# Circular knitting machine for open-width jersey

## Who needs it
Knitting mills that make T-shirt and sportswear cloth. Tubular cloth keeps a crease down its fold, and slitting it later takes another machine. They want single jersey that leaves the machine already open and flat.

## What it must do
- Knit plain jersey, and jersey with elastane at every feed, with loops of about 3 mm that can be adjusted feed by feed.
- Trade size: 32 inch needle circle, nominally 24 needles an inch.
- At least 2,500 courses a minute.
- Wind cloth at least 1.7 m wide on a roll of up to 300 mm and 35 kg, taken out at the front.
- Take cotton cones up to 240 mm across. Operators change them standing on the floor.

## Where it works
- Three shifts a day, in warm air full of lint.
- Floor space within 6.2 by 4.6 m, creels included; height up to 3 m.
- Mass up to 3.6 t, standing on the mill floor without anchors.
- Supply: 400 V three-phase, 16 A; compressed air at 6 bar.

## Safety and service
- Nobody can reach what turns below the needles. Opening a guard stops it within 1 s.
- Electrical equipment to IEC 60204-1.
- A broken needle is changed without lifting out the needle-carrying part.

## Business
- 120 machines a year.
- Works cost up to €45,000 each, creels included.
- Processes and suppliers are open.

## Design

## How many feeds share 2,500 courses a minute

The needle circle is 812.8 mm across, 2,553 mm round. The cam lifts a needle 10 mm: 14 mm of travel going up, 1.6 mm at the top, 8.4 mm coming down. Each feed therefore needs 24 mm.

| Feeds | Width of a feed | Speed for 2,500 courses | Needle speed | Result |
|---|---|---|---|---|
| 64 | 39.9 mm | 39 rpm | 1.66 m/s | Needles hit the cams too fast |
| 96 | 26.6 mm | 26 rpm | 1.11 m/s | Chosen |
| 128 | 19.9 mm | 20 rpm | 0.83 m/s | The cam doesn't fit |

I run 96 feeds at 30 rpm: 2,880 courses a minute, with needles at 1.28 m/s. I take 2,400 needles, so that each feed spans exactly 25.

Needle drag sets the motor. At an estimated 2 N each, it takes 2,400 × 2 N × 0.020 m × 48 strokes/s = 4.6 kW. A 5.5 kW motor at 960 rpm drives through a 22:44 toothed belt and 20:300 gears, for up to 32 rpm. At 1,550 N m the ring gear sees 1,550 / 0.6 = 2.6 kN at its teeth.

## What turns, and what stands still

| Question | Chosen | Alternative, and why it loses |
|---|---|---|
| What turns? | Cylinder, with the take-down below it | Turning the cams would take 96 cones round as well |
| Where do sinkers run? | Upright, in the needles' slots | A separate ring needs 2,400 more slots in each machine, against the cost aim |
| How many legs? | Three, 2.33 m clear between the front two | Four at the same radius leave 1.85 m; the roll bar is 1.99 m |
| Where do cones stand? | Beside the machine, eight tiers | Over the crown they would stand above 2.1 m, out of reach |

## Needle and sinker in one slot

A slot is 0.81 mm wide and holds a 0.5 mm needle and a 0.2 mm sinker. The wall left between slots is only 0.25 mm thick at its root and 3.5 mm deep. That saves the second ring, but the walls' strength is still open; the cylinder is nitrided.

Each feed has its own cam box, with a fixed raising cam and a sliding stitch cam in one dovetail. A dial with a pin 1 mm off centre moves the stitch cam about 1 mm each way. One rubber strip brakes all the dials. There is one cam track, so the machine knits plain and elastane-plated jersey only. That also serves the cost.

Yarn is metered. The feed shafts turn 10 times per cylinder turn, and pulleys of 215 to 36 mm drive 40 mm storage wheels: with the 1.5 mm belt, 10 × 216.5/37.5 × π × 40 mm = 7.3 m a turn, or 3.0 mm a needle. Twenty-four elastane feeders with four packages each serve all 96 feeds.

## Opening the tube while it turns

The take-down stands on a king pin, and two arms bolted to the ring gear turn it. A hoop spreads the tube, rods flatten it, and a 110 mm disc shears the fold against a ledger knife. Two rollers in a V open the cloth towards the draw rollers.

A bevel pair, change gears and a belt turn the 70 mm draw roller 2 × 20/30 × 63/315 = 0.267 times per cylinder turn. That takes 59 mm of cloth. The disc turns at about 100 rpm, so its rim runs at 20 times cloth speed.

The bar is a 30 mm square tube with 3 mm walls. With 40 kg spread along it, bending is 400 N × 1.99 m / 8 = 100 N m, and stress 100,000 / 2,480 = 40 MPa, reversed as it turns; even S235 bears about 160 MPa so. A friction clutch lets the bar lag as the roll grows.

## Making 120 a year

| Pieces | Material | Process, and what it asks |
|---|---|---|
| Base, legs, bed | Cast iron GJL-300 | Sand-cast; draft, cores, stock on seats; both front legs share a pattern |
| Ring gear | Ductile iron GJS-600 | Cast, turned, hobbed |
| Needle cylinder | 42CrMo4 | Rolled ring, turned, slots sawn, nitrided |
| Cam boxes, 96 | Cast iron GJL-300 | Cast blank, milled all over |
| Raising and stitch cams, 96 each | 100Cr6 | Milled, hardened, ground |
| Sinker cams and caps, 8 each | 16MnCr5 | Milled, case hardened, ground |
| Yarn carriers, 96 | 42CrMo4 | Investment-cast, which forms the 3 mm plate and its offset stem in one piece |
| Cage panels, cabinet | Steel DC01 | Laser-cut, bent or rolled; shelves punched |
| Crown, feeder rings, take-down beams | Mild steel S235 | Sawn or rolled bar |
| Take-down walls | Mild steel S235 | Laser-cut, seats bored in one set-up |

11,520 cam boxes and as many carriers a year repay their tooling. Frame patterns serve 120 castings or more a year.

Needles, sinkers, yarn and elastane feeders, the wire race, bearings, belts, motor, chucks, creel stands and electrical devices, apart from the stop-motion board, are bought.

## From the floor up

1. Level base, legs and bed. Lower in the ring gear with its race, then fit pinion, cam ring and feed shafts.
2. Fit the cabinet, motor and belt.
3. Centre the cylinder by gauge. Add needles, cam boxes, sinkers with their cams, and carriers.
4. Bring in the take-down, assembled, and bolt on its arms.
5. Lower the crown on its three posts; add feeders and belts.
6. Hang the doors, stand the creels, thread up and try every stop.

## Against the brief

| Target | Verdict |
|---|---|
| 32 inch, 24 needles an inch | Met: 812.8 mm, 2,400 needles |
| 2,500 courses a minute | 2,880 by gearing; to be tested, as the motor's margin rests on 2 N a needle |
| Plain and elastane jersey, 3 mm loops | To be tested; set for 3.0 mm. Each feed has its dial, but belts meter the yarn: how far single feeds can differ has to be worked out |
| Cloth 1.7 m wide | To be tested; 1.88 m expected, 1.93 m between the chucks |
| Roll 300 mm, 35 kg | Met: a 330 mm roll clears the base by 24 mm; the bar is sized for 40 kg |
| 240 mm cones, changed from the floor | Size met on all eight tiers; reach not shown. The top peg is at 1,925 mm: it must be checked against the shortest operators' reach. If it is too high, the top tier's cones need further stands: the pegs are 250 mm apart, so they can hardly move closer. The stands' 18 mm cross arms lie 135 mm from the lowest and highest pegs, which makes room for 2 × (135 − 9) = 252 mm; at 115 mm a cone could be only 212 mm there |
| Floor and height | Met: 5.48 by 3.91 m with the doors shut, 2.55 m high. As the front doors swing they need 4.56 m of depth, latch hook included; with the rear creel frame 0.2 m further back it would be 4.76 m. The cabinet door needs 4.14 m, but 4.80 m if the front doors are open too, so it is opened with those shut, if the buyer agrees to that |
| 3.6 t, no anchors | Not shown: 3.2 t is an estimate, and parts and full creels have to be added up. It stands on six levelling feet |
| 400 V, 16 A; air 6 bar | To be tested: 15 A for the inverter and 0.8 A for control leave almost no margin; a mains choke may be needed. Air use is still to be worked out |
| Nobody can reach the take-down | Missed, see below |
| Stop within 1 s | To be tested; all six leaves are interlocked, and braking is set for 0.5 s |
| IEC 60204-1 | To be tested |
| Needle change | To be tested; the cylinder stays in |
| Three shifts in lint | To be tested; fans and a blower sweep the head |
| €45,000 | Not costed; served by shared slots, one cam track, repeated castings and bar stock |

The weak spots:
- **Fence.** An arm can still reach in. The take-down passes about 125 mm behind the lattice, which has 30 mm square openings, to show the cloth; ISO 13857 asks 120 mm of distance for these, and 50 mm ones would let an arm through. Over 30 mm it asks 200 mm, so none may be cut larger, and run-out and door play must share the 5 mm left. The sloping panels above have the same openings, finger holes included, and meet to 8 mm. The doors end 19.5 mm over a flat floor, as a slot may be 20 mm at most; where the floor dips by over 0.5 mm, the slot is too wide, so the sills still need an adjustable strip. Four gaps are wider anyway: under the bed, 42 mm; between the top corners of each pair of doors, over 70 mm; under the legs, 30 mm; and beside the legs, below the doors' rounded lower corners, about 40 mm. How to close them has to be worked out: looms pass over the top rails beside the rear leg, the top corners bend away from each other, the lower ones are tube bent to a radius of 50 mm, and the levelling feet need their height. The model that follows leaves these four open, and can't be released so.
- **Slot walls.** At 0.25 mm, a jammed needle may bend one, or snap it if nitrided right through; jam load and nitriding depth have to be worked out.
- **Needle change.** The dial brake runs through all the boxes, so a sinker cap and its cam come off before a box does.
- **Blade.** It hangs at the free end of 1.2 m rods, which sag; its block has 8 mm of height adjustment. Whether the sag, with the beam's twist and the cloth's pull, stays within that must be calculated.
- **Grip.** Two springs press the draw rollers together with about 500 N. Only one is driven, so a cloth pull of 400 N needs a friction of 0.8, too much to rely on: stiffer springs or a drive to the other roller must come before the test.

design.py (build123d, millimetres) builds the pieces and their assembly, and ends with product, the parts list, where each made piece names the folder of its shop programs. Part 1 of 8:

FILE: design.py
"""Circular knitting machine: single jersey, 32 inch, 96 feeds, open-width take-down.

Bearings round the machine count from the front (-y) toward the right (+x). A piece that stands
on a bearing is drawn with +x pointing outward, and around() turns it to its place.
"""
from collections import namedtuple
from math import acos, asin, atan, atan2, copysign, cos, degrees, hypot, pi, radians, sin, sqrt, tan

from build123d import *


# Castings and fits
DRAFT, POCKET_DRAFT, STOCK = 1, 2, 4
TIGHT, SNUG, EASY, LEAD_IN = 0.01, 0.04, 0.12, 1  # bearing seats k5 and N7; spigots g6 in H7; the head's large rings f6, centred by gauge
BONDED = 0.03  # housing seats G7: the outer ring slides in, and is set with retaining compound
COARSE = {3: 0.5, 4: 0.7, 5: 0.8, 6: 1, 8: 1.25, 10: 1.5, 12: 1.75, 16: 2, 20: 2.5}

# Frame
LEGS = (60, -60, 180)  # the rear leg carries the drive
LEG_HALF, LEG_NECK, LEG_ROOM, LEG_WALL = 95, 87, 76, 16
LEG_ROOT, LEG_IN, LEG_OUT, LEG_LEDGE = 765, 1400, 1520, 725
LEG_SOLE, LEG_SOLE_T, LEG_TOP, LEG_ROOT_WALL, LEG_RIBS = 30, 30, 1255, 25, (400, 680)
SEAM = [(LEG_ROOT, 1130), (1375, 1130), (LEG_OUT, 1033)]  # lower edge of the hoods
HOOD_TOP, HOOD_KNEE, HOOD_SHOULDER, HOOD_WALL, NOSE_BULGE, HOOD_ROOT, SEAM_GAP = 1266, 1298, 1090, 4, 45, LEG_ROOT + 7, 2
HOOD_EDGE, HOOD_SCREWS = 7, [(870, 1148), (1173, 1148)]
COVER_T, COVER_SCREWS, COVER_Z = 1.5, [(1506, 230), (1506, 950)], (LEG_SOLE + 4, SEAM[2][1] - 1)
SHOULDER_SLOPE = degrees(atan2(HOOD_TOP - HOOD_SHOULDER, LEG_OUT - HOOD_KNEE))
STATION = Pos(1444, 0, 1187) * Rot(0, SHOULDER_SLOPE, 0)  # flat pad for the buttons
STATION_HOLES, STATION_PAD, STATION_SIZE, PANEL_HOLE = (-20, 20), 5, (64, 92), 22.4  # 22 hole
BASE_Z0, BASE_Z1, BASE_HUB, BASE_WALL, BASE_DECK, BASE_BORE = 35, 120, 230, 14, 25, 60
BASE_PARTING, BASE_END, TOE = 106, LEG_IN - 4, (LEG_IN - 22, 50)  # each arm rests on a toe of its leg
BASE_SCREWS = [(y, 92) for y in (-52, 52)]
LEG_SCREWS = [(y, z) for y in (-48, 48) for z in (1188, 1232)]
LEG_FOOT_R, HUB_FOOT_R = 1470, 180
LEG_TIES, LEG_CABLE_Z, CABLE_HOLE = [(1066, 1098), (1300, 1160)], 1132, 36
DRIVE_LEG_TIES, DRIVE_LEG_CABLES, FRAME_EARTH_AT = [(1050, 1200), (1380, 1200)], (860, 1162), (1480, 1160)
BELT_COVER_SCREWS = [(900, 1244), (1400, 1244)]
BED_R, BED_BORE, BED_Z0, BED_Z1, BED_DECK, BED_PARTING = 770, 470, 1165, 1270, 25, 1260
BED_UNDER_Z, BED_SKIRT, BED_RIBS = 1158, (528, 552, 1130), {16: (-12, 12, -95, 95, -148, 148), 34: (-120, 120)}  # thickness: bearings
WEIR, TROUGH_R, TROUGH_Z, OIL_LEVEL = (482, 1218), 612, 1181, 1213
RACE_IN, RACE_OUT, RACE_Z, RACE_H, RACE_TIGHT, RACE_PROUD = 530, 550, 1185, 20, 0.08, 0.2  # it stands proud of its seat, for the clamp to grip
RACE_CLAMP, RACE_SCREWS, RACE_SCREW_R = (542, 572, 6), 8, 561  # inner and outer radius, thickness
SWITCH_BOX_SCREWS, SWITCH_BOX_BUTTONS = (-46, 46), (-24, 24)
BED_TIES, BED_TIE_R, TIE_MOUNT_H = (150, 122, 96, -155, -120, -90, -56, -28), 590, 7

# Doors
DOOR_R, DOOR_TUBE, DOOR_BEND, TOP_RAIL_BEND, DOOR_LEAD, DOOR_T = 1425, 25, 50, 75, 100, 2
STILE_R = hypot(DOOR_R, DOOR_LEAD)
MEET_X, TOP_MEET_X, STILE_OFF = 15, 48, 120  # stiles from the middle of the opening, and from the middle of the leg
MEET_Y, STILE_U = -sqrt(STILE_R ** 2 - MEET_X ** 2), sqrt(STILE_R ** 2 - STILE_OFF ** 2)
MEET_A, STILE_A = degrees(asin(MEET_X / STILE_R)), LEGS[0] - degrees(asin(STILE_OFF / STILE_R))
SILL_Z, LOW_RAIL_Z, WAIST_Z, KNEE_Z, TOP_RAIL_Z = 32, 360, 888, 1008, 1110
TOP_RAIL_R, CONE_FOOT_R = 760, 1160
TOP_RAIL_U = sqrt(TOP_RAIL_R ** 2 - STILE_OFF ** 2)
TOP_CORNER_R = hypot(TOP_RAIL_R, DOOR_LEAD)
SHELF_TOP = WAIST_Z + DOOR_T / 2
CONE_SLOPE = atan2(TOP_RAIL_Z - SHELF_TOP, CONE_FOOT_R - TOP_RAIL_R)
MESH, MESH_PITCH, MESH_COLUMNS, MESH_ROWS, MESH_START, MESH_Z = 30, 37, 28, 11, 138, 410
MESH_CORNER, EDGE_SLIT, KICK_SLITS, TAB_A = 4, 12, (120, 290), 0.51  # the panels' tabs end that angle from the middle of a stile
VENT, VENT_PITCH, VENT_START, VENT_ARC = 30, (71, 79), 135, 1238  # on the flat blank: pitch down the slope and across; the lowest holes lie on the arc
VENT_COLUMNS, HAND_HOLE, HAND_HOLE_AT = (5, 5, 5, 5, 5, 5, 5, 4, 2, 1), (30, 30), (1175, 52)
TREAD, TREAD_PITCH, TREAD_MARGIN = (24, 4, 1.5), 40, 28  # top of a rib: length, width, height
HINGE_Z, HINGE_OFF, HINGE_LUG, HINGE_SCREWS, DOOR_SWING = (204, 804), 25, 26, (-32, 36), 100
HINGE_U = STILE_U + DOOR_TUBE / 2 + HINGE_LUG
BUFFER_U, INTERLOCK_U, REAR_INTERLOCK_U = 1000, 900, 1300  # in the drive leg they sit under the belt
LATCH_X, LATCH_Y, LATCH_Z = 45, MEET_Y - DOOR_TUBE / 2, 845
LATCH_T, LATCH_PIVOT, LATCH_PLATE, LATCH_LUG = 8, 10.1, (-41, 28, -32, 22, 4), (13, 22, -30, -20, 1)
KEEPER_W, BOLT_KEEPER, BOLT_HOLE, BOLT_TRAVEL, NOTICE_AT = 18, (-28, -4), 11, 44, (1032, 128)
BRACE_D, BRACE_L, BRACE_TOP, BRACE_LEAN, BRACE_MITRE = 20, 406, (820.8, 1084.6), 118.7, 60

# Main drive
MODULE, RING_TEETH, MAIN_TEETH, FEED_TEETH, BACKLASH = 4, 300, 20, 30, 0.05  # backlash in modules
GEAR_Z0, GEAR_Z1, GEAR_WEB_Z, GEAR_HUB_R, GEAR_REGISTER = 1208, 1245, 1222, 495, 812
PINION_Z0, PINION_H, PINION_HUB, SPIGOT_H, FLANGE_T = 1200, 46, 6, 35, 15
MAIN_R, COLUMN_R = MODULE * (RING_TEETH + MAIN_TEETH) / 2, MODULE * (RING_TEETH + FEED_TEETH) / 2
MAIN_POCKET, FEED_POCKET, MAIN_CIRCLE, FEED_CIRCLE = 94, 134, 124, 158
O_RING, O_GROOVE_DEPTH, O_GROOVE_W, O_RING_Z = 3, 2.4, 3.5, 14
O_RING_LEAD = (3, 18)  # lead-in of the pockets, ISO 3601-2: length, angle
SEAL_D, SEAL_H, END_WASHER_T, END_THREAD = 45, 8, 5, 28
BELT_PITCH, BELT_Z, BELT_W, MOTOR_PULLEY, MAIN_PULLEY = 10, 1066, 50, 22, 44
BELT_GROOVE, BELT_CORD = (2.35, 5.4, 25), 0.91  # AT10: depth, floor and flank angle of a groove; the pitch line over the rim
PULLEY_Z, PULLEY_H, PULLEY_FLANGE, PULLEY_KEY, CAP_PIN, CAP_HEXAGON = 1062, 58, 84, (6, 50), (-25.5, 0), (30, 21)
CARTRIDGE_Z, UPPER_BEARING_Z = 1125, 1174
MOTOR_R, MOTOR_Z, MOTOR_CIRCLE, MOTOR_SPIGOT, MOTOR_SHAFT = 1723, 1040, 265, 230, 38  # IEC 132 B5
MOTOR_SHELF_T, MOTOR_SHELF_HALF, MOTOR_SHELF_END, MOTOR_SLIDE, MOTOR_GUIDE, BRACKET_T = 15, 175, 158, 24, (MOTOR_SPIGOT + 0.4, 4.5), 12
TENSION_BAR_X, TENSION_BAR, TENSION_LUG_X, TENSION_LUG = MOTOR_CIRCLE / sqrt(8), (30, 15), 144, (12, 40, 20)
BRACKET_SCREWS = [(y, z) for y in (-85.5, 85.5) for z in (820, 990)]
CABINET_SCREWS = [(y, z) for y in (-85.5, 85.5) for z in (160, 1235)]

# Cabinet; (x, z) on its sides, (y, z) on door and mounting plate
CABINET_FRONT, CABINET_HALF, CABINET_Z0, CABINET_T, CABINET_RETURN, CABINET_LIP, PARTITION_X = 2100, 260, 60, 2, 60, 30, 1895
CABINET_DOOR_HALF, CABINET_DOOR_DEPTH, CABINET_DOOR_Z, DOOR_SEAL = 212, 32, (76, 1250), (10, 6, 4)  # seal: width, free and squeezed thickness
CABINET_HINGE_Z, LOCK_AT, PANEL_Z, PANEL_SCREWS, DOOR_EARTH_AT = (260, 1060), (-170, 700), 1120, (-90, 90), (60, 1010)
ISOLATOR_AT, ISOLATOR_SCREWS, OUTLET_AT, SHELL_EARTH_AT = (2000, 640), (-36, 36), (2000, 1090), (1985, 490)
HATCH_AT, HATCH, HATCH_LAP, HATCH_STRIP = (1715, 1070), (270, 220), 24, (20, 5, 270)
HATCH_SCREW_X, HATCH_SCREW_Z = (-148, 148), (-123, 123)
HATCH_SCREWS = [(x, z) for x in HATCH_SCREW_X for z in HATCH_SCREW_Z]
OILER_AT, OILER_SCREWS, AIR_UNIT_AT, AIR_UNIT_SCREWS, FAN_AT, FAN_HOLE = (1720, 1150), (-60, 60), (1720, 690), (-60, 60), (2000, 190), 125
MOTOR_VENTS, MOTOR_VENT = [z + 16 * k for z, rows in ((236, 20), (820, 7)) for k in range(rows)], (200, 6)
PLATE_HALF, PLATE_T, PLATE_RAIL_Z, PLATE_RAIL, PLATE_SCREWS, MOTOR_GLAND = 195, 3, (120, 1206), (8, 30), (-170, 170), (110, 170)
GROMMETS, GROMMET_HOLE = [(-226, 1190), (226, 1190)], 40
INVERTER_AT, INVERTER_SCREWS, RESISTOR_AT, RESISTOR_SCREWS = (0, 355), (-138, 138), (-140, 390), (-100, 100)
TERMINAL_Z, CONTROL_Z, POWER_Z, DIN_HALF, DIN_SCREWS = 1065, 860, 635, 145, (-137, 137)
DUCT, DUCT_WALL, DUCT_Y, DUCT_Z, DUCT_SLOTS = (40, 60), 2, 170, (750, 970), range(-140, 141, 20)
ROOF_TIE_AT, PLATE_TIE_AT, FAN_TIE_AT, HINGE_TIE_AT, DOOR_TIE_AT = (1640, 150), (-160, 640), (2000, 390), (2030, 850), (110, 1080)
EARTH_TIE_AT, OILER_TIE_AT = (165, 505), (1800, 1195)
CABLE_BAR, CABLE_BAR_Z, CABLE_BAR_SCREWS = (150, 40, 15, 2), 1170, (-165, 165)  # half length, stand-off, width, thickness
DIN_Z, FAN_DEPTH = (TERMINAL_Z, CONTROL_Z, POWER_Z), 60
TERMINALS, TERMINAL_PITCH, POLE = 50, 5.2, 18
RAIL_DEVICES = {  # middle (y, z); width, height, depth; terminals in a row
    "Terminal block": ((0, TERMINAL_Z), (TERMINALS * TERMINAL_PITCH, 56, 50), TERMINALS), "Safety relay": ((-103, CONTROL_Z), (45, 100, 118), 8),
    "Power supply": ((-100, POWER_Z), (50, 125, 118), 4), "Control breaker": ((-52, POWER_Z), (2 * POLE, 85, 76), 2),
    "Contactor": ((-5, POWER_Z), (45, 80, 92), 3), "Breaker": ((52, POWER_Z), (3 * POLE, 85, 76), 3), "Earth terminals": ((106, POWER_Z), (41, 56, 50), 5)}
BOARD_AT, BOARD, BOARD_X, BOARD_SCREWS = (35, CONTROL_Z), (160, 100, 1.6), 24, [(x, y) for x in (-75, 75) for y in (-45, 45)]
BOARD_RIBS, TONGUE_W, TONGUE_T, TONGUE_RAMP = (-38, 0, 38), 30, 5, (8, 2.5)
SPINDLE_END = 0.2 - CABINET_DOOR_DEPTH - CABINET_T - TONGUE_T
BOARD_TERMINALS = {  # middle along the edge, top or bottom edge, nets
    "J1": (-58, -1, ("SUPPLY", "0V")), "J2": (35, 1, ("TURNS", "STOP", "START", "NEEDLE", "ELASTANE STOP", "UPPER STOP", "LOWER STOP", "INCH")),
    "J3": (-45, 1, ("LAMP", "BLOWER", "FANS", "OILER", "+24V")), "J4": (-5, -1, ("RUN", "JOG", "COMMON")), "J5": (50, -1, ("+24V", "0V", "DATA A", "DATA B")),
    "J6": (-33, -1, ("+24V", "0V"))}
JUNCTION_SCREWS, SENSOR_L, INTERLOCK_REACH, COUNTER_REACH, RING_LUG_T = (-52, 52), 45, 29, 24.5, 1
CIRCLIPS = {25: (23.9, 1.2), 52: (55, 2)}  # DIN 471 and 472: groove, thickness
BALL_BEARINGS = {"6001": (12, 28, 8), "6004": (20, 42, 12), "6205": (25, 52, 15), "6206": (30, 62, 16), "6207": (35, 72, 17)}
KEYS = {25: (8, 7, 4, 3.3), 35: (10, 8, 5, 3.3), 38: (10, 8, 5, 3.3)}  # keyed shaft: width, height, depth in shaft and hub

# Knitting head; heights count from the top of the cam ring
HEAD_Z, FEEDS, NEEDLE_R = 1290, 96, 32 * 25.4 / 2
FEED_A = 360 / FEEDS
NEEDLES_A_FEED = 25  # 24 gauge; all run in one track, for plain and plated jersey
TRICKS = NEEDLES_A_FEED * FEEDS
TRICK_W, NEEDLE_T, NEEDLE_HEAD_T, SINKER_T, TRICK_PLAY = 0.81, 0.5, 0.32, 0.2, 0.04  # a needle and its sinker share a trick
NEEDLE_SIDES, SINKER_SIDES = [TRICK_PLAY - TRICK_W / 2 + t for t in (0, NEEDLE_T)], [TRICK_W / 2 - TRICK_PLAY - t for t in (SINKER_T, 0)]
TRICK_FLOOR, CYLINDER_R, CYLINDER_BORE, CYLINDER_Z0, CYLINDER_TOP = NEEDLE_R - 2.5, NEEDLE_R + 1, 372, -5, 193
CYLINDER_SCREWS, CYLINDER_SCREW_R, CYLINDER_SPIGOT, TRICK_Z, RING_SPRING_Z = 8, 387, 800, 95, 161.5
CAM_RING_R, CAM_RING_Z, CAM_RING_SCREWS, CAM_RING_SCREW_R = 640, 1252, 6, 627
REGISTER_R, REGISTER_H, BRAKE_GROOVE = 430, 3, (428, 433)  # the cam boxes are pushed against the register
CAM_R, CAM_BACK, CAM_GAP, BUTT_H = CYLINDER_R + 0.4, 412, 0.2, 3
BOX_R, BOX_H, BOX_FOOT_R, BOX_SCREW_R, BOX_SCREW_Z, DIAL_Z, NOZZLE_Z = 467, 170, 490, 477, 12, 148, 132.5
BOX_FACE, BOX_GAPS, DIAL_STEM, DIAL_PIN, DIAL_THREAD, DIAL_KEY = BOX_R - 4, ((400, 0.2), (500, 1.8)), 8, (4, 4.5), 11, (5, 4)
DIAL_HEAD, DIAL_TICKS, DIAL_TICK = 5, range(-90, 91, 30), (7, 8.6, 1, 0.3)  # a tick: from and to a radius, width, depth
NEEDLE_BUTT_Z, NEEDLE_LIFT, NEEDLE_TRACK_H, STITCH_THROW, STITCH_CAM_TOP = 123, 10, 5.2, 1, DIAL_Z + 10
NEEDLE_WAVE = [(-14, 0), (-12, 0), (-3.6, NEEDLE_LIFT), (-2, NEEDLE_LIFT), (12, 0), (14, 0)]  # up at 35 degrees, down at 50
SINKER_BUTT_Z, SINKER_LIFT, SINKER_TRACK_H = 175, 3, 3.5
# Over the butts' undersides. A lifted needle's open latch stands 2 over the sinker's throat; the stitch cam draws its hook 1.5 under the knock-over edge
NEEDLE_HOOK, NEEDLE_LATCH_TIP, NEEDLE_NECK, KNOCK_OVER, SINKER_THROAT, SINKER_NIB = 73, 66.5, 56, 21.7, 0.8, 1.7
HOOK_BACK, HOOK_FRONT, HOOK_TIP = -2.45, -0.95, 1.2  # from the needle circle; the tip under the crown
SINKER_WAVE = [(-14, SINKER_LIFT), (-12, SINKER_LIFT), (-4, 0), (4, 0), (12, SINKER_LIFT), (14, SINKER_LIFT)]  # against the needles
SINKER_PIVOT, SINKER_ROCK, SINKER_TAIL = (3.4, BUTT_H / 2), 7, (1.35, -9.5)  # it rocks about its butt, and its throat goes 2.5 in over the loop
ROCK_WAVE = [(-4.5, 0), (0, 1.3), (9.5, 1.3), (13.2, 0)]  # the throat is in while the needle rises, and out while it takes the yarn
ROCK_RING_R, ROCK_RING_Z, ROCK_PIN, ROCK_PIN_R = 422, BOX_H - 6, (4, 12), CAM_BACK + 3
ROCKED = range(2, NEEDLES_A_FEED, 5)
CAP_SEGMENTS, CAP_Z0, CAP_Z1, CAP_SCREW_A = 8, 180, 190, 3.5 * FEED_A
CAP_SCREW_R, CAP_SCREW_ASIDE = 455, 7  # the key passes beside the yarn carrier
CAP_SPAN, CAP_RELIEF, CAP_FEEDS = 360 / CAP_SEGMENTS - 0.03, 6, [FEED_A * (k + 0.5) - 180 / CAP_SEGMENTS for k in range(FEEDS // CAP_SEGMENTS)]
CAP_R, CAP_FLOORS, CAP_CHAMFER, CAP_COUNTERBORE = BOX_R - 3, (BOX_H + 3, CAP_Z0 + 4), 2, (11, 4)
CARRIER_RING_IN, CARRIER_RING_OUT, CARRIER_RING_Z0, CARRIER_RING_Z1 = 440, 488, 256, 266
CARRIER_FACE, CARRIER_PLATE, CARRIER_CHEEK = NEEDLE_R + HOOK_FRONT + 0.3, (3, -5, 201.2, 211), (3, 9)  # the plate: thickness, trailing edge, foot, top
YARN_MOUTH, ELASTANE_MOUTH = (0.5, 204, 2), (-2.2, 202.6, 1.5)  # y, z and diameter: ahead of the needles' peak, between hook tip and open latch
CARRIER_STEM, CARRIER_TOP, CARRIER_END, CARRIER_SET, CARRIER_SLOT = (434, 446, 218), CARRIER_RING_Z1 + 4, 467, (-0.2, 3), 5.5  # set toward and away from the hooks
EYELET_R, EYELET, PLATING_R, PLATING_ROLLER, FORK_STUD = 416, (5, 2.5, 7.5, 1.5), 440, (15, 11, 4), (4, 8)  # eyelet: shank, bore, collar, its height; roller: rim, groove, width
CARRIER_SCREW_R, CARRIER_SCREW_L, CARRIER_NOTCH, RING_SET = 460, 12, (14.3, 10.6), 3  # the ring turns 3 each way under its stays
STAYS, STAY_WEB = [9 + 60 * k for k in range(6)], 16
STAY_SCREWS, STAY_FOOT_T, STAY_RING_R, STAY_TOP, STAY_SEAT = [(680, -23), (680, 23)], 16, 480, 1590, HEAD_Z + CARRIER_RING_Z1 - BED_Z1
OIL_BLOCKS, OIL_BLOCK_R, OIL_STEM = (-22, 84), 672, BED_DECK + 5
OILED_FEEDS, WATCHED_FEED = ((-10, -8, -6), (21, 22, 23)), -21

# Yarn supply
COLUMNS, COLUMN_D, COLUMN_FOOT_T, COLUMN_SCREWS = (-40, 40), 70, 28, [(58, -26), (58, 26)]
COLUMN_BORE, COLUMN_LIP, COLUMN_DOWELS = 45, 5, [(40, -36), (40, 36)]
POST_R, POST_D, POST_FOOT_T, POST_FOOT_SCREW, SERVICE_R = 730, 45, 10, (-20, -28), 800
CROWN_Z, CROWN_W, CROWN_T, ARM, ARM_ROOT, ARMS = 2080, 60, 15, 40, 50, range(0, 360, 60)
POST_H, POST_STUD, EXTENSION_H, EXTENSION_STUD, STANCHION_D, STANCHION_STUD = CROWN_Z - BED_Z1 - POST_FOOT_T, (20, 40, 35), 40, (16, 80, 30), 32, (10, 72, 24)  # stud: thread, length, threaded length
POST_THREAD, STANCHION_THREAD = (16, 34), (8, 22)
ARM_Z, ARM_TOP = CROWN_Z + CROWN_T, CROWN_Z + CROWN_T + ARM
RING_T, RING_H, RING_CABLE_T, RING_CABLE_H, HANGER_D, JAW_PLAY = 10, 25, 2, 20, 25, 0.6
HALVES = (0, 180)  # rings longer than a 6 m bar are rolled in halves and butt welded
LOWER_RING, UPPER_RING, ELASTANE_RING = (975, 1880), (1190, 1986), (1360, 2030)  # outer radius, height of the middle
GUIDE_RING_Z, GUIDE_RING_D, HANGER_THREAD = 1826, 16, 26
HANGERS = {"Lower": ARM_Z - GUIDE_RING_Z + GUIDE_RING_D / 2, "Upper": ARM_Z - UPPER_RING[1] + RING_H / 2, "Elastane": ARM_Z - ELASTANE_RING[1] + RING_H / 2}
FEEDERS, FEEDER_AXIS, FEEDER_PULLEY, FEEDER_TIERS, FEEDER_BANK = 60, 35, 36, (31, 66), 14
STORAGE_D, STORAGE_Z, INLET_EYE, YARN_BRAKE, OUTLET_EYE = 40, -30, (64, 78), (64, -24), (4, -34)  # (x, z) from the ring's outer face
FEEDER_BEARINGS = [360 / FEEDERS * (k - 0.5) for k in range(FEEDERS)]
ELASTANE_AXIS, ELASTANE_PULLEY, ELASTANE_TIER, ELASTANE_PITCH, ELASTANE_GEARS = 25, 44, 135, 13.4, (1.75, 1)  # pulley to lay shaft, and that to the rollers
ELASTANE_GROUPS = {"Front": (-31.5, 6), "Right": (54, 4), "Rear right": (118, 5), "Rear left": (189, 6), "Left": (280, 3)}  # first bearing, feeders
ELASTANE_BEARINGS, DRIVEN_ELASTANE = [first + ELASTANE_PITCH * k for first, count in ELASTANE_GROUPS.values() for k in range(count)], 2
CRADLE_X, CRADLE_Z, CRADLE_D, CRADLE_HALF, PACKAGE_Y, STOP_MOTION_Y = (105, 180), 10, 18, 142, (-112, -50, 50, 112, 76), (-102, -50, 50, 102)
GEARBOX_HALF, GEARBOX_SHAFT, LAY_SHAFT_Z, CRADLE_COLLAR = 16, 10, CRADLE_Z + 10.1, (30, 24.7)
LAMP_SEAT, LAMP_HALF = [(38, -34), (44, -34), (44, -38), (72, -38), (72, -34), (76, -34)], 10  # a lamp's cap grips the tongue of its stop motion
PART_USED, FULL, SPENT = 122, 168, 88
PACKAGES = {PART_USED: [(0, range(4)), (1, [1]), (3, range(4)), (4, range(4)), (5, range(4)), (6, [0, 1, 3])],
            FULL: [(-2, [1, 3]), (-1, [0, 2])], SPENT: [(1, [4])]}  # diameter: feeder and its places
RUNNING_PACKAGES = [(DRIVEN_ELASTANE, [2, 3])]
WHEEL_H, YARN_WHEEL, ELASTANE_WHEEL, TAPE_W, TAPE_T = 37, 215, 110, 10, 1.5
LEFT_WHEEL_Z, RIGHT_WHEEL_Z = (ring[1] + FEEDER_TIERS[0] - WHEEL_H / 2 for ring in (LOWER_RING, UPPER_RING))
TOP_WHEEL_Z = ELASTANE_RING[1] + ELASTANE_TIER - WHEEL_H / 2
LEFT_KEYS, RIGHT_KEYS = (PINION_Z0 + 6, LEFT_WHEEL_Z + 19), (PINION_Z0 + 6, RIGHT_WHEEL_Z + 19, TOP_WHEEL_Z - 6)
LEFT_SHAFT, RIGHT_SHAFT = (LEFT_WHEEL_Z, LEFT_WHEEL_Z + 2 * WHEEL_H, LEFT_KEYS), (RIGHT_WHEEL_Z, TOP_WHEEL_Z + WHEEL_H, RIGHT_KEYS)
FEED_KEY_L, SHAFT_CLIP_Z = 36, -16.3
JOCKEY_ARM, JOCKEY_SWING, JOCKEY_D = 170, 55, 40
STEM_D, STEM_WALL, STEM_Z0, STEM_SLOT, STEM_SLOT_SIZE, FAN_Z, BLOWER_Z, HUB_H = 38, 3, 1300, 135, (80, 16), 1880, 1590, 50
REGULATOR_Z, REGULATOR_PORT, BULKHEAD_H, PLUG_L, JUNCTION_H, OIL_PORTS = 1430, (56, 52), 18, 65, 50, (-12, 0, 12)
STEM_TOP, STEM_INLET_Z, STEM_INLET = 2550, ARM_TOP + 15, (90, 22)
TUBE_RING, YARN_TUBE, YARN_TUBE_WALL, TUBE_END_Z = (30, 12), 8, 1, ARM_TOP - 10
ELBOW_Z, BUNDLE_Z = (2320, 2300, 2310, 2280, 2290, 2330, 2340), {1: (2400, 2450, 2420, 2480, 2460, 2290), -1: (2300, 2290, 2330, 2340, 2290, 2330)}  # over the feeders in turn; over each stand
OUTRIGGER, OUTRIGGER_WALL, OUTRIGGER_L, OUTRIGGER_Z, OUTRIGGER_BEND = 30, 2, 1785, 2235, 100
OUTRIGGERS, STANCHION_H = {60: 2, 120: 5, 240: 10, 300: 6}, OUTRIGGER_Z - OUTRIGGER / 2 - ARM_TOP - TUBE_RING[1]  # from the arm on that bearing to that stand
CREEL_X, CREEL_DEPTH, CREEL_H, CREEL_RAIL_Z, CREEL_POST = 2220, 500, 2100, (110, 2060), 25
CREEL_TIERS = [175 + 250 * k for k in range(8)]
RIGHT_STANDS, LEFT_STANDS = (-1100, -580, -68, 350, 850, 1100), (-1100, -580, -68, 650, 1100, 1380, 1690)
REAR_POST, REAR_FRAME_HALF, REAR_FRAME_TURN, RAIL_OFF, RAIL_OVER = (-1955, 1770), 262, 99, 26, 100  # the rear frame's left peg post
PEG, PEG_BACK, CREEL_ARM, CREEL_ARM_Z, TIER_COMB = (10, 180), 110, 18, 40, (100, 6)  # a tier's comb: above the peg, thickness
CREEL_TUBE, RACK_X, COMB_X, COMB_Y, COMB_H = (20, 1.5), 2000, CREEL_DEPTH - 24, (-80, -64, -48, -32, 32, 48, 64, 80), 20
CREEL_RAILS = {"Right": RIGHT_STANDS[-1] - RIGHT_STANDS[0] + 2 * RAIL_OVER, "Left": REAR_POST[1] - LEFT_STANDS[0] + RAIL_OVER, "Rear": CREEL_X + REAR_POST[0] - 20}
RACK_Z = OUTRIGGER_Z + (OUTRIGGER + CREEL_TUBE[0]) / 2
YARN_D, THREADED_FEEDS = 0.2, (-1, 0)
STITCH_AT = (NEEDLE_R - 1.7, -9.6, 198.8)  # where a sinking hook draws the yarn over the knock-over edges
CONES = {"Right grey cones": (4, 190, range(4)), "Left grey cones": (11, 190, range(8)), "Rear grey cones": (13, 190, range(4, 8)),
         "Right white cones": (5, 240, (1, 2, 4, 6, 7)), "Left white cones": (10, 240, (2, 4, 6))}  # stand, diameter, tiers

# Take-down, in its own frame: x along the rollers
TAKE_DOWN = Rot(0, 0, -20)
WALL_X, WALL_T = 1040, 15
WALL_OUT = WALL_X + WALL_T
BEAM_Y, BEAM_Z, BEAM_W, BEAM_H = 110, 205, 30, 80
BEAM_TOP = BEAM_Z + BEAM_H / 2
REAR_BEAM, REAR_BEAM_W, FRONT_TIE, FRONT_TIE_D = (560, 525), 50, (-290, 246), 45
WALL_SCREWS = [(y, BEAM_Z + z) for y in (-BEAM_Y, BEAM_Y) for z in (-24, 24)] + [(REAR_BEAM[0] + s, REAR_BEAM[1] + s) for s in (-11, 11)] + [FRONT_TIE]
PIVOT_SCREWS, PIVOT_T = [(x, y) for x in (-90, 90) for y in (-BEAM_Y, BEAM_Y)], 20
KING_CIRCLE, KING_FLANGE, HANGER_X, HANGER_T, HANGER_SCREWS = 95, 120, 100, 16, (-30, 30)
FLAT_DEPTH, FLAT_W = 1, 12
CROSS_AT, IDLER_AT, DRAW_AT, ROLL_AT, BLADE_AT = (0, 200), (-80, 260), (-380, 360), (330, 305), (-540, 748)
ROLLER_D, ROLLER_TUBE, ROLLER_HALF, NIP_TRAVEL, NIP_BLOCK, NIP_SPRING = 70, 60, 1025, 8, 56, 50
NIP_AT = (DRAW_AT[0] + ROLLER_D, DRAW_AT[1])
NIP_FLANGE, RELEASE_D, RELEASE_JOURNAL, RELEASE_FLAT, RELEASE_FLAT_L, RELEASE_PLAY = (4, 62), 30, 14, 7, 50, 0.5
RELEASE_AT = (NIP_AT[0] - NIP_BLOCK / 2 - RELEASE_FLAT - RELEASE_PLAY, NIP_AT[1] - 48)
NIP_COIL = (3.2, 25, 6, 65)  # wire, outside, active coils, free length
BEVEL_MODULE, BEVEL_TEETH, BEVEL_SCREW_Z, SPUR_MODULE = 3, (40, 20), CROSS_AT[1] - 54, 4
SPUR_TEETH = (20, 30)  # change gears: 59 of cloth a turn, for loops of 3.1; in a jam the draw belt slips
BEVEL_WHEEL, BEVEL_PINION, BEVEL_FACE, BEVEL_SCREW = (*BEVEL_TEETH, 40, 58, 65), (*BEVEL_TEETH[::-1], 20, 36, 88), 18, 11  # teeth, those of its mate, bore, hub, back from the apex
SMALL_V, LARGE_V, DRAW_V, CUTTER_V, CLUTCH_V, V_PLANES = 63, 125, 315, 160, 63, (44, 60)  # SPZ datum diameters; grooves from the wall
WHEEL_SPIGOT, WHEEL_END, SPIGOT_TIGHT = 40, 84, 0.06  # the cutter pulley is pressed on the change wheel
CHANGE_Z, HUB_SCREW, PULLEY_SCREW, STUD_L, STUD_HEXAGON, WHEEL_STUD, BLADE_THREAD = (12, 32), 42, 15, WHEEL_END + 0.2, 30, (12, 15, 11.5), (6, 18)
BACKSTOP, BACKSTOP_Z = (20, 26, 26), CHANGE_Z[0] + 16  # roller clutch HFL2026 in the change wheel: the cloth's pull can't turn the rollers back
ROLL_BAR, ROLL_BAR_WALL, CHUCK_SCREWS, CHUCK_RING_Z, CHUCK_RING_W, CHUCK_TRAVEL, LUG_SCREWS = 30, 3, (-45, 45), -70, 12, 25, (-15, 15)
ROLL_BAR_END, ROLLER_WALL, ROLLER_BARE, SPREADER_LUG = WALL_X + CHUCK_RING_Z + CHUCK_TRAVEL - 0.5, 5, 20, (42, 50, 20)
SPREADER_APEX, SPREADER_END, SPREADER_Z = (30, REAR_BEAM[0] - 8), (1012, -290), REAR_BEAM[1] + REAR_BEAM_W / 2 + 7
SPREADER_L = hypot(SPREADER_END[0] - SPREADER_APEX[0], SPREADER_END[1] - SPREADER_APEX[1])
ROD_Y0, ROD_Y1, ROD_PLATE_T, MAST_T, BLADE_BLOCK_SET = -600, REAR_BEAM[0] + REAR_BEAM_W / 2, 12, 20, 8
FLAT_RODS, CARRIER_RODS, MAST_SCREWS = [(-18, 680), (18, 680)], [(-120, 700), (120, 700)], [(-60, REAR_BEAM[1]), (60, REAR_BEAM[1])]
BLADE_D, BLADE_T, BLADE_BEVEL, BLADE_BORE, BLADE_BLOCK_X, BLADE_BLOCK_T, BLADE_BLOCK_SCREWS = 110, 1.5, 4, 6.1, 40, 12, (-14, 14)
STRETCHER, STRETCHER_Z, STRETCHER_TUBE, KEEL_T, KEEL_FOOT = (130, 492), 870, (16, 1.5), 5, (606, 660)  # half width and half length of the hoop
LEDGER, LEDGER_Z, LEDGER_BEVEL, LEDGER_SCREWS = (50, 100, 3), 785, 60, [(40, -25), (40, 25)]  # its edge lies in the cloth's fold
BLADE_X = (BLADE_T - KEEL_T) / 2 + 0.02  # the blade's flat side runs along the ledger knife
DRIVER_R, DRIVER_Z, DRIVER_TUBE, DRIVER_FLANGE_T, DRIVER_SCREWS = 430, 690, (40, 4), 10, (-40, 40)
GUARD_T, GUARD_DEPTH, GUARD_FOOT, BLADE_HOOD, FLAT_ROD_D, CARRIER_ROD_D, ROD_THREAD = 1.5, 105, 22, (100, BLADE_D / 2 + 9), 25, 35, 24
GEAR_GUARD, WINDER_GUARD = [(-520, 205), (-160, 152), (62, 152), (62, 300), (-470, 789), (-585, 789), (-585, 260)], [(-450, 290), (380, 255), (386, 397), (-444, 432)]

UP, DOWN, OUT, IN, LEFT, RIGHT = (0, 0, 1), (0, 0, -1), (1, 0, 0), (-1, 0, 0), (0, 1, 0), (0, -1, 0)
CUT, COMMON = Mode.SUBTRACT, Mode.INTERSECT
STANDING = (Align.CENTER, Align.CENTER, Align.MIN)
Drilling = namedtuple("Drilling", "points direction d depth pitch counterbore fit", defaults=(None, None, False))


# ---------------------------------------------------------------- places

def polar(r, angle, aside=0):
    a = radians(angle)
    return r * cos(a) - aside * sin(a), r * sin(a) + aside * cos(a)


def circle_of(count, r, z, start=0):
    return [(*polar(r, start + 360 * k / count), z) for k in range(count)]


def around(bearing, r=0, z=0, aside=0):
    return Rot(0, 0, bearing - 90) * Pos(r, aside, z)


def spot(place, *point):
    return tuple((place * Pos(*point)).position) if point else tuple(place.position)


def way(place, direction):
    return tuple((place * Pos(*direction)).position - place.position)


def aim(point, direction):
    """A place whose z axis points that way; its x axis points up if z lies level."""
    return Plane(point, x_dir=UP if abs(direction[2]) < 1e-9 else None, z_dir=direction).location


def hanger_r(ring):
    return ring[0] - RING_T - HANGER_D / 2


def slope_bar_z(u):
    """Height of a door's sloping bar, u from the machine's axis along the leg."""
    return KNEE_Z + (TOP_RAIL_Z - KNEE_Z) * (STILE_U - u) / (STILE_U - TOP_RAIL_U)


def on_cone(down, across):
    """Where a point of the flat blank, counted from its apex, lies on a door's sloping panel."""
    r = hypot(down, across) * cos(CONE_SLOPE)
    turn = degrees(atan2(across, down))
    z = SHELF_TOP + (CONE_FOOT_R - r) * tan(CONE_SLOPE)
    return around(turn / cos(CONE_SLOPE), r, z) * Rot(0, degrees(CONE_SLOPE), 0) * Rot(0, 0, -turn)


def on_wave(wave, y):
    return max((a + (b - a) * (y - y0) / (y1 - y0) for (y0, a), (y1, b) in zip(wave, wave[1:]) if y0 <= y <= y1), default=0)


def lift(wave, angle, sides):
    """How high a butt rides on a cam, that angle from the middle of its feed."""
    return max(on_wave(wave, polar(r, angle, side)[1]) for r in (CAM_R, CAM_BACK - 1) for side in sides)


def rock(angle):
    """How far a sinker leans in, that angle from the middle of its feed."""
    room = CAM_R - NEEDLE_R - SINKER_TAIL[0] + min(on_wave(ROCK_WAVE, polar(CAM_R, angle, side)[1]) for side in SINKER_SIDES)
    return min(SINKER_ROCK, degrees(atan(room / (SINKER_PIVOT[1] - SINKER_TAIL[1]))) - 0.1)


def meshing(angle, wheel_teeth, teeth):
    """The turn that puts a gear in mesh with a wheel which has a tooth at 0 and sees it at that angle."""
    return angle + 180 + 180 / teeth + angle * wheel_teeth / teeth


# ---------------------------------------------------------------- features

def outline(corners, plane=Plane.XY):
    """A sketch through corners (u, v) or (u, v, radius)."""
    clockwise = sum((b[0] - a[0]) * (b[1] + a[1]) for a, b in zip(corners, corners[1:] + corners[:1])) > 0
    with BuildSketch(plane) as sketch:
        Polygon(*[c[:2] for c in corners[::-1 if clockwise else 1]], align=None)
        for u, v, radius in (c for c in corners if len(c) == 3):
            fillet(sketch.vertices().sort_by_distance((u, v, 0))[0], radius)
    return sketch.sketch


def prism(corners, axis, start, end, mode=Mode.ADD):
    """Extrudes corners (y, z) along X, (x, z) along Y or (x, y) along Z."""
    plane, direction = {"X": (Plane.YZ.offset(start), OUT), "Y": (Plane.XZ.offset(-start), LEFT), "Z": (Plane.XY.offset(start), UP)}[axis]
    extrude(outline(corners, plane), end - start, dir=direction, mode=mode)


def rectangle(u0, u1, v0, v1, radius=0):
    return [(u, v, radius) if radius else (u, v) for u, v in ((u0, v0), (u1, v0), (u1, v1), (u0, v1))]


def block(x0, x1, y0, y1, z0, z1, mode=Mode.ADD):
    with Locations(((x0 + x1) / 2, (y0 + y1) / 2, (z0 + z1) / 2)):
        Box(abs(x1 - x0), abs(y1 - y0), abs(z1 - z0), mode=mode)


def turned(corners, mode=Mode.ADD, at=Location(), arc=360):
    """Revolves corners (r, z) about the z axis of a place."""
    revolve(at * outline(corners, Plane.XZ), Axis(at.position, way(at, UP)), arc, mode=mode)


def steps(z, *stages, bore=0):
    """The profile of a stepped round piece that starts at z: (diameter, up to z) for each step."""
    corners = [(bore / 2, z)]
    for d, top in stages:
        corners += [(d / 2, z), (d / 2, top)]
        z = top
    return corners + [(bore / 2, z)]


def pins(points, direction, d, length, mode=Mode.ADD):
    with Locations(*[aim(p, direction) for p in points]):
        Cylinder(d / 2, length, align=STANDING, mode=mode)


def holes(points, direction, d, depth):
    pins(points, direction, d, depth, CUT)


def tapped(points, direction, d, depth, pitch=None, counterbore=None):
    return Drilling(points, direction, d, depth, pitch or COARSE[d], counterbore)


def drill(table, pointed=False):
    for row in table:
        holes(row.points, row.direction, row.d, row.depth)
        if row.counterbore:
            holes(row.points, row.direction, *row.counterbore)
        for point in row.points if pointed else ():
            r = (row.d - (row.pitch or 0)) / 2
            turned([(0, row.depth), (r, row.depth), (0, row.depth + r * tan(radians(20)))], CUT, aim(point, row.direction))


def drafted(sketch, height, angle, radius=0):
    """Bodies that rise from a sketch and narrow by the draft angle; their far edges are rounded."""
    bodies = []
    for face in sketch.faces():
        pull = Axis(face.center(), face.normal_at())
        with BuildPart() as p:
            extrude(face, height)
            draft(p.faces().sort_by(pull)[1:-1], Plane(face), angle)
            if radius:
                fillet(p.faces().sort_by(pull)[-1].edges(), radius)
        bodies += p.solids()
    return Part(bodies)


def broken(corners, *edges, by=LEAD_IN):
    """The corners (r, z) with a chamfer at each of the edges (diameter, z)."""
    result = []
    for before, corner, after in zip(corners[-1:] + corners, corners, corners[1:] + corners[:1]):
        if any(abs(2 * corner[0] - d) < 0.3 and abs(corner[1] - z) < 1e-6 for d, z in edges):
            result += [tuple(Vector(corner[:2]) + (Vector(end[:2]) - Vector(corner[:2])).normalized() * by)[:2] for end in (before, after)]
        else:
            result.append(corner)
    return result


def contour(z, *stages):
    """The outside or the bore of a stepped round piece that starts at z: (diameter, up to z) for each step."""
    return steps(z, *stages)[1:-1]


def thread_relief(d, pitch, shoulder=0):
    return rectangle(d / 2 - 0.75 * pitch, d / 2, shoulder - 2 * pitch, shoulder)


def studded(stud, d, height):
    """The outside of a rod that stands on z = 0, with a threaded stud below."""
    size, length, _ = stud
    return [(size / 2 - COARSE[size], -length), *contour(COARSE[size] - length, (size, 0), (d, height))]


def shaft_section(outside):
    return [(0, outside[0][1]), *outside, (0, outside[-1][1])]


def mouthed(bore, by=LEAD_IN, low=True):
    """A bore with a lead-in at its top, and at its low end."""
    (r0, z0), (r1, z1) = bore[0], bore[-1]
    return ([(r0 + by, z0), (r0, z0 + by)] if low else bore[:1]) + bore[1:-1] + [(r1, z1 - by), (r1 + by, z1)]


def bored(outside, bore):
    turned(outside + bore[::-1])


def hexagon(flats):
    return [polar(flats / sqrt(3), 60 * k) for k in range(6)]


def folded(path, t):
    """The section of a sheet that lies to the left of a path; a corner (u, v, radius) names its inside radius if that isn't one thickness."""
    heads = [atan2(b[1] - a[1], b[0] - a[0]) for a, b in zip(path, path[1:])]
    near, far = [], []
    for (u, v, *named), before, after in zip(path, heads[:1] + heads, heads + heads[-1:]):
        bend, radius = (after - before + pi) % (2 * pi) - pi, (named or [t])[0]
        du, dv = polar(t / cos(bend / 2), degrees(before + bend / 2) + 90)
        near.append((u, v, radius + t * (bend > 0)) if abs(bend) > 1e-6 else (u, v))
        far.append((u + du, v + dv, radius + t * (bend < 0)) if abs(bend) > 1e-6 else (u + du, v + dv))
    return near + far[::-1]


def tube_along(path, d, wall, corners=Transition.TRANSFORMED):
    with BuildSketch(Plane(path @ 0, z_dir=path % 0)) as section:
        Circle(d / 2)
        if wall:
            Circle(d / 2 - wall, mode=CUT)
    sweep(section.sketch, path, transition=corners)


def hub_keyway(d, z0, z1):
    width, _, _, depth = KEYS[d]
    block(0, d / 2 + depth, -width / 2, width / 2, z0, z1, CUT)


def key_shape(d, z, length, mode=Mode.ADD):
    """A round-ended key, or its seat, in the +x side of a shaft."""
    width, height, depth, _ = KEYS[d]
    with BuildSketch(Plane.YZ.offset(d / 2 - depth)) as slot:
        with Locations((0, z + length / 2)):
            SlotOverall(length, width, rotation=90)
    extrude(slot.sketch, height, mode=mode)


def flank(module, teeth, backlash):
    """(radius, half angle of the tooth) from root to tip of a 20 degree involute."""
    pitch = module * teeth / 2
    base, root, tip = pitch * cos(radians(20)), pitch - 1.25 * module, pitch + module
    unroll = lambda r: tan(acos(base / r)) - acos(base / r)
    start = max(base, root)
    radii = [start + (tip - start) * k / 4 for k in range(5)]
    return root, [(r, degrees((pi * module / 2 - backlash) / (2 * pitch) + unroll(pitch) - unroll(r))) for r in radii]


def spur_teeth(module, teeth, z0, z1, bore=0):
    """Below the base circle of a small gear lies the root fillet."""
    root, side = flank(module, teeth, BACKLASH * module)
    (base, foot), edges = side[0], []
    below = [(root + up * (base - root), foot + degrees(out * module / root) * (base > root)) for up, out in ((0, 0.35), (0.27, 0.12), (1, 0))]
    for a in (360 * k / teeth for k in range(teeth)):
        for points in [side[::2]] + [below] * (base > root):
            edges += [Edge.make_three_point_arc(*[polar(r, a + s * h) for r, h in points]) for s in (-1, 1)]
        edges += [Edge.make_line(*[polar(side[-1][0], a + s * side[-1][1]) for s in (-1, 1)]), Edge.make_line(polar(root, a + below[0][1]), polar(root, a + 360 / teeth - below[0][1]))]
    extrude(Pos(0, 0, z0) * Face(Wire(edges), [Wire.make_circle(bore / 2)] if bore else []), z1 - z0, dir=UP)


def belt_line(wheels):
    """The closed line round wheels (x, y, radius), taken anticlockwise; a negative radius lies outside the loop."""
    pairs = list(zip(wheels, wheels[1:] + wheels[:1]))
    normals = [degrees(atan2(b[1] - a[1], b[0] - a[0]) - acos((a[2] - b[2]) / hypot(b[0] - a[0], b[1] - a[1]))) for a, b in pairs]
    rim = lambda wheel, angle: Vector(wheel[:2]) + Vector(polar(wheel[2], angle))
    edges = []
    for (a, b), on, off in zip(pairs, normals, normals[1:] + normals[:1]):
        wrap = (off - on) % 360 if b[2] > 0 else -((on - off) % 360)
        edges += [Edge.make_line(rim(a, on), rim(b, on)), Edge.make_three_point_arc(rim(b, on), rim(b, on + wrap / 2), rim(b, off))]
    return Wire(edges)


def v_section(d, z):
    """V pulley SPZ."""
    return [(d / 2 + 3, z - 5.17), (d / 2 - 9, z - 1.5), (d / 2 - 9, z + 1.5), (d / 2 + 3, z + 5.17)]


def v_groove(d, z):
    turned(v_section(d, z), CUT)


def mirrored(piece, plane=Plane.YZ):
    with BuildPart() as p:
        add(piece)
        mirror(about=plane, mode=Mode.REPLACE)
    return p.part


# ---------------------------------------------------------------- standard parts

def make_cap_screw(d, length):
    head, socket = {3: (5.5, 2.5), 4: (7, 3), 5: (8.5, 4), 6: (10, 5), 8: (13, 6), 10: (16, 8), 12: (18, 10), 16: (24, 14)}[d]
    with BuildPart() as p:
        turned(steps(-length, (d, 0), (head, d)))
        prism(hexagon(socket), "Z", 0.45 * d, d, CUT)
    return p.part


def make_button_screw(length):
    with BuildPart() as p:
        turned([(0, -length), (3, -length), (3, 0), (5.25, 0), (5.25, 0.5), (4.5, 1.8), (2.3, 3.3), (0, 3.3)])
        prism(hexagon(3.8), "Z", 1.3, 3.3, CUT)
    return p.part


def make_set_screw():
    with BuildPart() as p:
        turned(steps(-10, (6, 0)))
        prism(hexagon(3), "Z", -3.9, 0, CUT)
    return p.part


def make_nut(d, flats, height, collar=0):
    with BuildPart() as p:
        prism(hexagon(flats), "Z", 0, height)
        if collar:
            pins([(0, 0, height)], UP, flats - 1, collar)
        holes([(0, 0, 0)], UP, d, height + collar)
    return p.part


def make_sleeve(bore, d, height):
    with BuildPart() as p:
        turned(steps(0, (d, height), bore=bore))
    return p.part


def make_bearing(number):
    """Inner and outer ring."""
    bore, d, width = BALL_BEARINGS[number]
    between = bore + 0.32 * (d - bore)
    return make_sleeve(bore, between, width), make_sleeve(between + 0.1, d, width)


def make_key(d, length):
    with BuildPart() as p:
        key_shape(d, 0, length)
    return p.part


def make_hexagon_bolt(d, length, flats, head):
    with BuildPart() as p:
        turned(steps(-length, (d, 0)))
        prism(hexagon(flats), "Z", 0, head)
    return p.part


def make_o_ring(bore):
    with BuildPart() as p:
        Torus((bore + O_RING) / 2, O_RING / 2)
    return p.part


def make_circlip(d):
    """For a shaft or a bore of that diameter, with two eyes."""
    groove, t = CIRCLIPS[d]
    free = 1 if groove < d else -1
    eyes = [(*polar(groove / 2 + 3 * free, s * degrees(8 / groove)), 0) for s in (-1, 1)]
    with BuildPart() as p:
        turned(rectangle(groove / 2, groove / 2 + free * (1.4 + d / 16), 0, t), at=Rot(0, 0, degrees(8 / groove)), arc=360 - degrees(16 / groove))
        pins(eyes, UP, 5, t)
        holes(eyes, UP, 2, t)
    return p.part

def make_shaft_seal():
    """DIN 3760 A, lip upward, toward the oil."""
    lip, rim = SEAL_D / 2, BALL_BEARINGS["6207"][1] / 2
    with BuildPart() as p:
        turned([(lip + 2, 0), (rim, 0), (rim, SEAL_H), (rim - 2, SEAL_H), (rim - 2, 2), (lip + 3.5, 2), (lip + 3.5, 7), (lip + 1, 7), (lip - 0.2, 5.5)])
    return p.part


def make_screw_plug(d, flats, height, window=0):
    """Fine thread of 1.5, with a bonded seal under its collar."""
    with BuildPart() as p:
        turned(steps(-12, (d, 0), (d + 7, 3)))
        prism(hexagon(flats), "Z", 3, height)
        if window:
            holes([(0, 0, height)], DOWN, window, 2)
            holes([(0, 0, -12)], UP, window, 14)
    return p.part


def make_proximity_switch(reach):
    """Sensor M12 x 1; its lock nut bears at z = 0, and its face stands that far beyond."""
    with BuildPart() as p:
        turned(steps(reach - SENSOR_L, (12, reach)))
        prism(hexagon(17), "Z", -4, 0)
    return p.part


def make_tie_mount(stud):
    """The bundle runs along x, and the tie passes under the bridge."""
    with BuildPart() as p:
        prism([(-11, 0), (11, 0), (11, 3), (7, TIE_MOUNT_H), (-7, TIE_MOUNT_H), (-11, 3)], "Y", -6, 6)
        block(-3.5, 3.5, -6, 6, 2.5, 5, CUT)
        if stud:
            pins([(0, 0, 0)], DOWN, 6, stud)
        else:
            prism(rectangle(-14, 14, -14, 14, 3), "Z", 0, 2)
    return p.part


def make_grommet():
    with BuildPart() as p:
        turned(steps(-CABINET_T - 3, (GROMMET_HOLE + 4, -CABINET_T), (GROMMET_HOLE, 0), (GROMMET_HOLE + 8, 3), bore=30))
    return p.part


def make_flat_belt(wheels, width, t):
    inner = belt_line([(x, y, r if r > 0 else r - t) for x, y, r in wheels])
    outer = belt_line([(x, y, r + t if r > 0 else r) for x, y, r in wheels])
    with BuildPart() as p:
        extrude(Face(outer, [inner]), width, dir=UP)
    return p.part


def make_v_belt(*wheels):
    """SPZ, round two wheels ((y, z), datum diameter), in the plane x = 0."""
    path = Plane.YZ * belt_line([(*at, d / 2) for at, d in wheels])
    start, heading = path @ 0, path % 0
    outward = heading.cross(Vector(OUT))
    section = [start + outward * r + Vector(x, 0, 0) for r, x in ((2, -4.83), (2, 4.83), (-6, 2.39), (-6, -2.39))]
    with BuildPart() as p:
        sweep(Face(Wire.make_polygon(section)), path)
    return p.part


def make_gland(cable):
    """M20 x 1.5."""
    with BuildPart() as p:
        turned(steps(-10, (20, 0), (22, 24)))
        prism(hexagon(24), "Z", 0, 18)
        holes([(0, 0, -10)], UP, cable, 34)
    return p.part


def make_levelling_foot():
    with BuildPart() as p:
        turned([(0, 0), (45, 0), (45, 8), (16, 16), (16, 26), (10, 26), (10, 72), (0, 72)])
    return p.part


def make_push_button(head, height):
    """22 device; the panel's face is z = 0."""
    with BuildPart() as p:
        turned([(0, -30), (11, -30), (11, 0), (14.5, 0), (14.5, 6), (10, 6), (10, height - 9), (head / 2, height - 9), (head / 2, height, 4), (0, height)])
    return p.part


# ---------------------------------------------------------------- frame

def base_casting():
    """Three-armed floor casting, open below"""
    deck, room = BASE_Z1 - STOCK, LEG_HALF - BASE_WALL
    parting = Plane.XY.offset(BASE_PARTING)
    with BuildSketch(parting) as plan:
        Circle(BASE_HUB)
        with Locations(*[around(a) for a in LEGS]):
            Rectangle(BASE_END + 3 * STOCK, 2 * LEG_HALF, align=(Align.MIN, Align.CENTER))
        fillet(plan.vertices().sort_by_distance((0, 0, 0))[:6], 80)
    with BuildSketch(Plane.XY.offset(BASE_Z0)) as arm_rooms:
        for start, end in ((BASE_HUB - 2, 600), (612, 980), (992, BASE_END - 46)):
            with Locations(*[around(a, (start + end) / 2) for a in LEGS]):
                RectangleRounded(end - start, 2 * room, 15)
    with BuildSketch(Plane.XY.offset(BASE_Z0)) as hub_room:
        Circle(BASE_HUB - BASE_WALL)
        with Locations(*[around(a, HUB_FOOT_R + 40) for a in LEGS]):
            SlotCenterToCenter(80, 44, mode=CUT)
        fillet(hub_room.vertices().filter_by(lambda v: min(hypot(v.X - x, v.Y - y) for x, y in [spot(around(a, 215, 0, s))[:2] for a in LEGS for s in (-22, 22)]) < 1), 15)
    with BuildPart() as p:
        add([drafted(plan.sketch, deck - BASE_PARTING, DRAFT, 6), drafted(plan.sketch, BASE_PARTING - BASE_Z0, DRAFT).mirror(parting)])
        turned([(0, deck), (112, deck), (108, BASE_Z1 + STOCK), (0, BASE_Z1 + STOCK)])
        add(drafted(arm_rooms.sketch, deck - BASE_WALL - BASE_Z0, POCKET_DRAFT, 8), mode=CUT)
        add(drafted(hub_room.sketch, BASE_Z1 - BASE_DECK - BASE_Z0, POCKET_DRAFT, 8), mode=CUT)
    return p.part


def base_holes():
    return [Drilling([(0, 0, BASE_Z1)], DOWN, BASE_BORE, BASE_DECK, fit=True), tapped([spot(TAKE_DOWN, *at) for at in circle_of(3, KING_CIRCLE / 2, BASE_Z1, 60)], DOWN, 10, BASE_DECK + 6),
            tapped([spot(around(a, HUB_FOOT_R, BASE_Z0)) for a in LEGS], UP, 20, 50),
            *[tapped([spot(around(a), BASE_END, *at) for at in BASE_SCREWS], way(around(a), IN), 16, 36) for a in LEGS]]


def make_base():
    with BuildPart() as p:
        add(base_casting())
        for start, top in ((BASE_END, BASE_Z1), (TOE[0] - 3, TOE[1])):
            with Locations(*[around(a, start + 20) for a in LEGS]):
                Box(40, 2 * LEG_HALF, top, align=STANDING, mode=CUT)
        holes([(0, 0, BASE_Z1)], UP, BASE_HUB, STOCK)
        drill(base_holes())
    return p.part


def both_halves(corners, half, radius):
    """A body parted at y = 0, drafted to both sides."""
    with BuildPart() as p:
        add(drafted(outline(corners, Plane.XZ), half, DRAFT, radius))
        mirror(about=Plane.XZ)
    return p.part


def leg_body(back):
    """back: the corners from the sole's outer end up to the top."""
    root, ledge, pad, toe = LEG_ROOT - 2 * STOCK, BED_Z0 + 2 * STOCK, BASE_END - 2 * STOCK, TOE[1] + 2 * STOCK
    return both_halves([(TOE[0], LEG_SOLE), *back, (root, back[-1][1]), (root, ledge, 4), (LEG_LEDGE, ledge), (LEG_LEDGE, 1135, 20), (LEG_ROOT, 1066, 20), (LEG_IN - 30, 975, 40),
                        (LEG_IN, 945, 40), (LEG_IN, 150, 20), (pad, 126, 20), (pad, toe, 4), (TOE[0], toe)], LEG_HALF, 4)
